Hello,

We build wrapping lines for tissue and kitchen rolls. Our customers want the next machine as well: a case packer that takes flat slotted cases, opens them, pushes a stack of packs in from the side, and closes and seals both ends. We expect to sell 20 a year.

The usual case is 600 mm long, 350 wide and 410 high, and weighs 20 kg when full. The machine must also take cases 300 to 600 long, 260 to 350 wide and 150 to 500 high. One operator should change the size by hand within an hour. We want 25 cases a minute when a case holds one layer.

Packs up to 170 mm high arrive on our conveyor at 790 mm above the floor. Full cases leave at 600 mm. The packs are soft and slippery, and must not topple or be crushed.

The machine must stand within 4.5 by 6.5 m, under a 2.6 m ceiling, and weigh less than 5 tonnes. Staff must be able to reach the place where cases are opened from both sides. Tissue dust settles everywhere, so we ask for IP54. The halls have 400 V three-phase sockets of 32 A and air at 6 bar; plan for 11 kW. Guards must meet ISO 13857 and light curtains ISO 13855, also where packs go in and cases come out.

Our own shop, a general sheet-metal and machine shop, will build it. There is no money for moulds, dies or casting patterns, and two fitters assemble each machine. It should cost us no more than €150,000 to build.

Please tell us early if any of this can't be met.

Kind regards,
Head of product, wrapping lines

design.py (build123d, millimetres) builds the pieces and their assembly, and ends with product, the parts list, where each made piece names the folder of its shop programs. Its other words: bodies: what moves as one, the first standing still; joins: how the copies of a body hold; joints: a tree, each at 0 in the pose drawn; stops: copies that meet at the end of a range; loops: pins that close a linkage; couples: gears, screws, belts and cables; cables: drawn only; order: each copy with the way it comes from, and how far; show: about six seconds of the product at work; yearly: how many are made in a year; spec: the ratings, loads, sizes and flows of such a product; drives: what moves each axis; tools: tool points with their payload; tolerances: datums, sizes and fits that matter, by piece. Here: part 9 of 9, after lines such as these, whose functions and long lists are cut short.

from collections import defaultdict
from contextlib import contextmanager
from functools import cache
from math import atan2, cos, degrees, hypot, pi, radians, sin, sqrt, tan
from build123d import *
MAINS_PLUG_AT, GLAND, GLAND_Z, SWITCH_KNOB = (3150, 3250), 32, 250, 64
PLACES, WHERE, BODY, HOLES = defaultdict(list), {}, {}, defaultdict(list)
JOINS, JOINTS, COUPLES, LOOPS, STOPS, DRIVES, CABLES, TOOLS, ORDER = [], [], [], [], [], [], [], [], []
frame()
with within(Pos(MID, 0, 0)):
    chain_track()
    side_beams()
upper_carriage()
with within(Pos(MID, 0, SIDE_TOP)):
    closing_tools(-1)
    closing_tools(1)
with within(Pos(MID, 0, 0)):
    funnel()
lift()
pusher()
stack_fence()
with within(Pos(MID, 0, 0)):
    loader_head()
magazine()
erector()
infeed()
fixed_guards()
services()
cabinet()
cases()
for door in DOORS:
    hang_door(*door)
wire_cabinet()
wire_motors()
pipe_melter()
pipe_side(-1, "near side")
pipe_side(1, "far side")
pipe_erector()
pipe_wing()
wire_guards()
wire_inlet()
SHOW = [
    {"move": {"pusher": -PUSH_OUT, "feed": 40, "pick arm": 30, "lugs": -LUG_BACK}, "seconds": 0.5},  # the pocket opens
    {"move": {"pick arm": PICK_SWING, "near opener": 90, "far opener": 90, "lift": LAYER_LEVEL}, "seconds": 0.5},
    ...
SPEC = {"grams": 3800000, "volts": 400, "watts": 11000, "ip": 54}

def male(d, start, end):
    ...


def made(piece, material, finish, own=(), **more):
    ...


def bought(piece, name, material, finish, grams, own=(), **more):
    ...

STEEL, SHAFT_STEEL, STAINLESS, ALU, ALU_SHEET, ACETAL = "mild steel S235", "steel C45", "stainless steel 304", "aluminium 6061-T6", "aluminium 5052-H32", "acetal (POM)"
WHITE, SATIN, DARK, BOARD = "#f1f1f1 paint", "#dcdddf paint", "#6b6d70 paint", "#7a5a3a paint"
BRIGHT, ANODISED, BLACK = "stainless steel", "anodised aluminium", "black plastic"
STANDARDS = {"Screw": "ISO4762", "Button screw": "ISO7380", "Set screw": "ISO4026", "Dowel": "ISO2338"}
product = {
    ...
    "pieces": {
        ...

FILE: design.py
        **made("Eye link", ALU_SHEET, ANODISED),
        **bought("Pack eye", "diffuse photo eye 24 V PNP in a clamp sleeve for a 15 mm square bar", "aluminium", "#8c8e91 paint", 150),
        **made("Tunnel", STAINLESS, DARK),
        **made("Tunnel cover", ALU_SHEET, "#4a4c4f paint"),
        **made("Stand leg", STEEL, WHITE),
        **made("Stand bar", ALU, SATIN),
        **bought("Stand foot", "levelling foot 110, stem M16x250", "steel", SATIN, 820, male(16, (0, 0, 70), (0, 0, 280))),
        "Nut M16": {"bought": "ISO4035 M16"},
        **made("Trestle", STEEL, WHITE),
        **made("Trestle foot", STEEL, WHITE),
        **made("Pack gate", STAINLESS, BRIGHT),
        **made("Hinge stile", ALU, SATIN),
        **made("Lock stile", ALU, SATIN),
        **made("Grip stile", ALU, SATIN),
        **made("Stile strip", STAINLESS, BRIGHT),
        **made("Meeting plate", STEEL, WHITE),
        **made("Corner pane", "PC", "clear"),
        **made("Grip pane", "PC", "clear"),
        **made("Short lock pane", "PC", "clear"),
        **made("Gap pane", "PC", "clear"),
        **made("Hinge plate", STAINLESS, BRIGHT),
        **bought("Door stop", "stop pin 20x36 with a polyurethane sleeve, stud M8", "steel", "white plastic", 60, male(8, (0, 0, 0), (0, 0, -12))),
        **bought("Door target", "coded steel counterplate for a magnetic guard switch, tapped M6", "steel", SATIN, 170),
        **bought("Door switch", "coded guard switch 24 V with a 500 N holding magnet, two safe outputs", "PA6", SATIN, 420),
        **bought("Post grommet", "rubber grommet for a 10 mm hole", "rubber", "black rubber", 1),
        **bought("Button strip", "button strip 24 V: emergency stop, start, stop, reset and door request", "aluminium", SATIN, 650),
        **made("Near infeed pane", "PC", "clear"),
        **made("Far infeed pane", "PC", "clear"),
        **made("Wing pane", "PC", "clear"),
        **made("Fixed pane", "PC", "clear"),
        **made("Pane stile", ALU, ANODISED),
        **made("Infeed stile", ALU, ANODISED),
        **made("Pane rail", ALU, ANODISED),
        **made("Outlet pane", "PC", "clear"),
        **made("Outlet top pane", "PC", "clear"),
        **made("Rear cross beam", STEEL, WHITE),
        **made("Outlet table", STEEL, SATIN),
        **made("Slotted rail", STEEL, DARK),
        **made("Rail slider", STEEL, DARK),
        **bought("Light curtain", "safety light curtain type 4, 24 V, 750 high, 14 mm resolution, with exit muting: sender or receiver", "aluminium", SATIN, 750),
        **made("Outlet wing", STEEL, WHITE),
        **made("Fence slide", STEEL, SATIN),
        **made("Fence arm", ALU, "#8c8e91 paint"),
        **made("Stack fence", STAINLESS, BRIGHT),
        **bought("Cabinet", "sheet-steel enclosure 1170x400x2100 IP54 with plinth, door and earth stud", "steel", WHITE, 128000),
        **bought("Cabinet door", "sheet-steel enclosure 1170x400x2100 IP54 with plinth, door and earth stud", "steel", WHITE, 39000),
        **bought("Filter fan", "filter fan 24 V 20 W, 200 m3/h, IP54", "ABS", "#dcdddf plastic", 1500),
        **made("Mounting plate", STEEL, "zinc steel"),
        **bought("Servo drive", "servo drive 400 V, 9 A rated, 27 A peak, safe torque off, brake output, encoder input", "aluminium", "#3b3d40 plastic", 3900),
        **bought("Inverter", "inverter 400 V 0.55 kW with safe torque off", "aluminium", "#3b3d40 plastic", 1500),
        **bought("Power supply", "power supply 400 V to 24 V 20 A with fused outputs", "aluminium", SATIN, 1500),
        **bought("Controller", "PLC 24 V with motion bus master, 32 inputs and 16 outputs", "PA6", "#3b3d40 plastic", 1200),
        **bought("Safety controller", "safety controller 24 V, 20 safe inputs, 4 safe outputs, 4 signal outputs", "PA6", "#e8c020 plastic", 500),
        **bought("Contactor", "safety contactor 400 V 32 A, 24 V coil", "PA6", "#b9bbbe plastic", 600),
        **bought("Breaker row", "three three-pole circuit breakers 400 V C10 on a 63 A busbar", "PA6", "#b9bbbe plastic", 1200),
        **bought("Isolator", "fused main switch 400 V 32 A with earth terminal", "PA6", "#b9bbbe plastic", 1900),
        **bought("Isolator handle", "fused main switch 400 V 32 A with earth terminal", "PA6", "#c0281e plastic", 320),
        **bought("Cable entry", "split cable entry frame IP54 with slit rubber inserts and strain relief", "PA6", BLACK, 750),
        **bought("Cable gland", "cable gland M32x1.5 with strain relief, IP68", "PA6", BLACK, 45, male(GLAND, (0, 0, 0), (0, 0, -12))),
        **bought("Gland nut", "locknut M32x1.5 for a cable gland", "PA6", BLACK, 8),
        **bought("Touch panel", "touch panel 10 inch 24 V with emergency stop button", "aluminium", "#3b3d40 plastic", 3200),
        **bought("Earth lug", "ring terminal 10 mm2, M6, with a toothed washer", "copper", "tin", 8),
        **bought("Mains plug", "plug IEC 60309 400 V 32 A, five poles", "PA6", "#c0281e plastic", 330),
        **made("Cross tray", STEEL, WHITE),
        **made("Long tray", STEEL, WHITE),
        **made("Air bracket", STEEL, WHITE),
        **bought("Air unit", "air service unit G1/2: shut-off, filter, regulator 6 bar, 24 V dump valve, pressure switch", "aluminium", "aluminium", 3600),
        **made("Inlet bracket", STEEL, WHITE),
        **bought("Air coupling", "bulkhead quick coupling G1/2 with a flange", "steel", "blackened steel", 160),
        **bought("Valve block", "valve terminal 24 V on the field bus: six 5/2 valves, sixteen switch inputs, four outputs", "aluminium", SATIN, 1150),
        **bought("Vacuum ejector", "twin vacuum ejector 24 V, 2 x 70 l/min, -0.85 bar, with suction and blow-off valves, filters, silencers and vacuum switches", "aluminium", SATIN, 900),
        **bought("Case eye", "diffuse photo eye 24 V PNP on a stand", "aluminium", SATIN, 220),
        **bought("Photo eye", "miniature diffuse photo eye 24 V PNP, with a test input", "PA6", BLACK, 20),
        **bought("Melter", "hot-melt unit 400 V 3 kW, 7 litre tank, air-driven piston pump, thermostat and thermal fuse, field bus, two hose outlets", "steel", SATIN, 42000),
        **made("Melter shelf", STEEL, WHITE),
        **bought("Inlet light curtain", "safety light curtain type 4, 24 V, 180 high, 30 mm resolution, 10 ms, with monitored partial muting: twin stick", "aluminium", DARK, 130),
        **made("Inlet mask", STEEL, WHITE),
        **bought("Blank", "flat corrugated case blank 760x950", "card", BOARD, 820, prop=True),
        **bought("Open case", "slotted corrugated case FEFCO 0201, 410x350x200, opened", "card", BOARD, 480, prop=True),
        **bought("Packed case", "packed corrugated case 410x350x600", "card", BOARD, 9000, prop=True),
        **{name: {"bought": f"{STANDARDS[kind]} {name.rpartition(' ')[2]}"} for name in PLACES if (kind := name.rpartition(" ")[0]) in STANDARDS},
    },
    "bodies": {name: [copy for copy in BODY if BODY[copy] == name] for name in ["frame"] + [j["name"] for j in JOINTS]},
    "joins": JOINS,
    "joints": JOINTS,
    "stops": STOPS,
    "loops": LOOPS,
    "couples": COUPLES,
    "drives": DRIVES,
    "tools": TOOLS,
    # 400 V, three phases, 32 A: mains plug, lead, fused isolator. From it, by 4 x 6 mm2: the third row of C10 breakers (power supply,
    #   melter 3 kW), and through both contactors the other two rows. From these, by 4 x 1.5 mm2: the five servo drives
    #   (9 A, 27 A peak each) and the two inverters (0.55 kW each).
    # 24 V, 20 A: power supply to controller, safety controller, touch panel, filter fans, valve blocks, brakes and sensors.
    # Servo drives 1 to 5: far chain, pick, near chain, lift and pusher motors, each by an orange power cable (which also feeds the 24 V brakes
    #   of pick arm, lift and pusher from the drive's brake output) and a green encoder cable. Inverters: infeed and feed motors.
    # Controller: the feed inverter's start input, the eye on the first blank, a bus cable to the melter (ready, pump on), and a bus and 24 V
    #   cable to each of four valve blocks. Each cylinder has a twin hose from its block, and a lead from its two end switches;
    #   each glue gun has an air hose and a solenoid lead. The erector's block feeds the ejector and reads its vacuum switches;
    #   the wing's block takes the pack, gap and layer eyes, and the near side's block the case eye.
    # Earth: 10 mm2 wires from the isolator's earth terminal to the cell, the wing and the cabinet's door; each motor's and the
    #   melter's cable has its own earth core.
    # Melter: one heated hose to each gun, with the leads of its heater and sensor. Its pump runs on air from behind the dump valve.
    # Safety controller: two loops through seven door switches and three button strips, the panel's stop button, the outlet's light
    #   curtain, the magazine's guard eye, and a lead to each stick of the inlet's light curtain and to each of its two muting eyes.
    #   A stop brakes the servos and the infeed belt, then takes their torque off, drops each contactor by its own
    #   coil and mirror-contact lead, and opens the dump valve. The doors stay locked until the axes stand.
    #   When both eyes see a pack together while the belt runs, the inlet's beams are muted up to the pack's height: these must all
    #   go dark together, the muting ends when one of them clears, and the beams above stay on guard.
    "cables": CABLES,
    # Chains go in "wound": laid round their sprockets and closed by a link. Timing belts likewise: their ends meet in the clamp.
    "order": ORDER,
    "show": SHOW,
    "spec": SPEC,
    # The erector is lined up on the base, and its dowel holes are then reamed through both pieces.
    "tolerances": {"together": [["Bracket foot", "End base beam"]]},
}
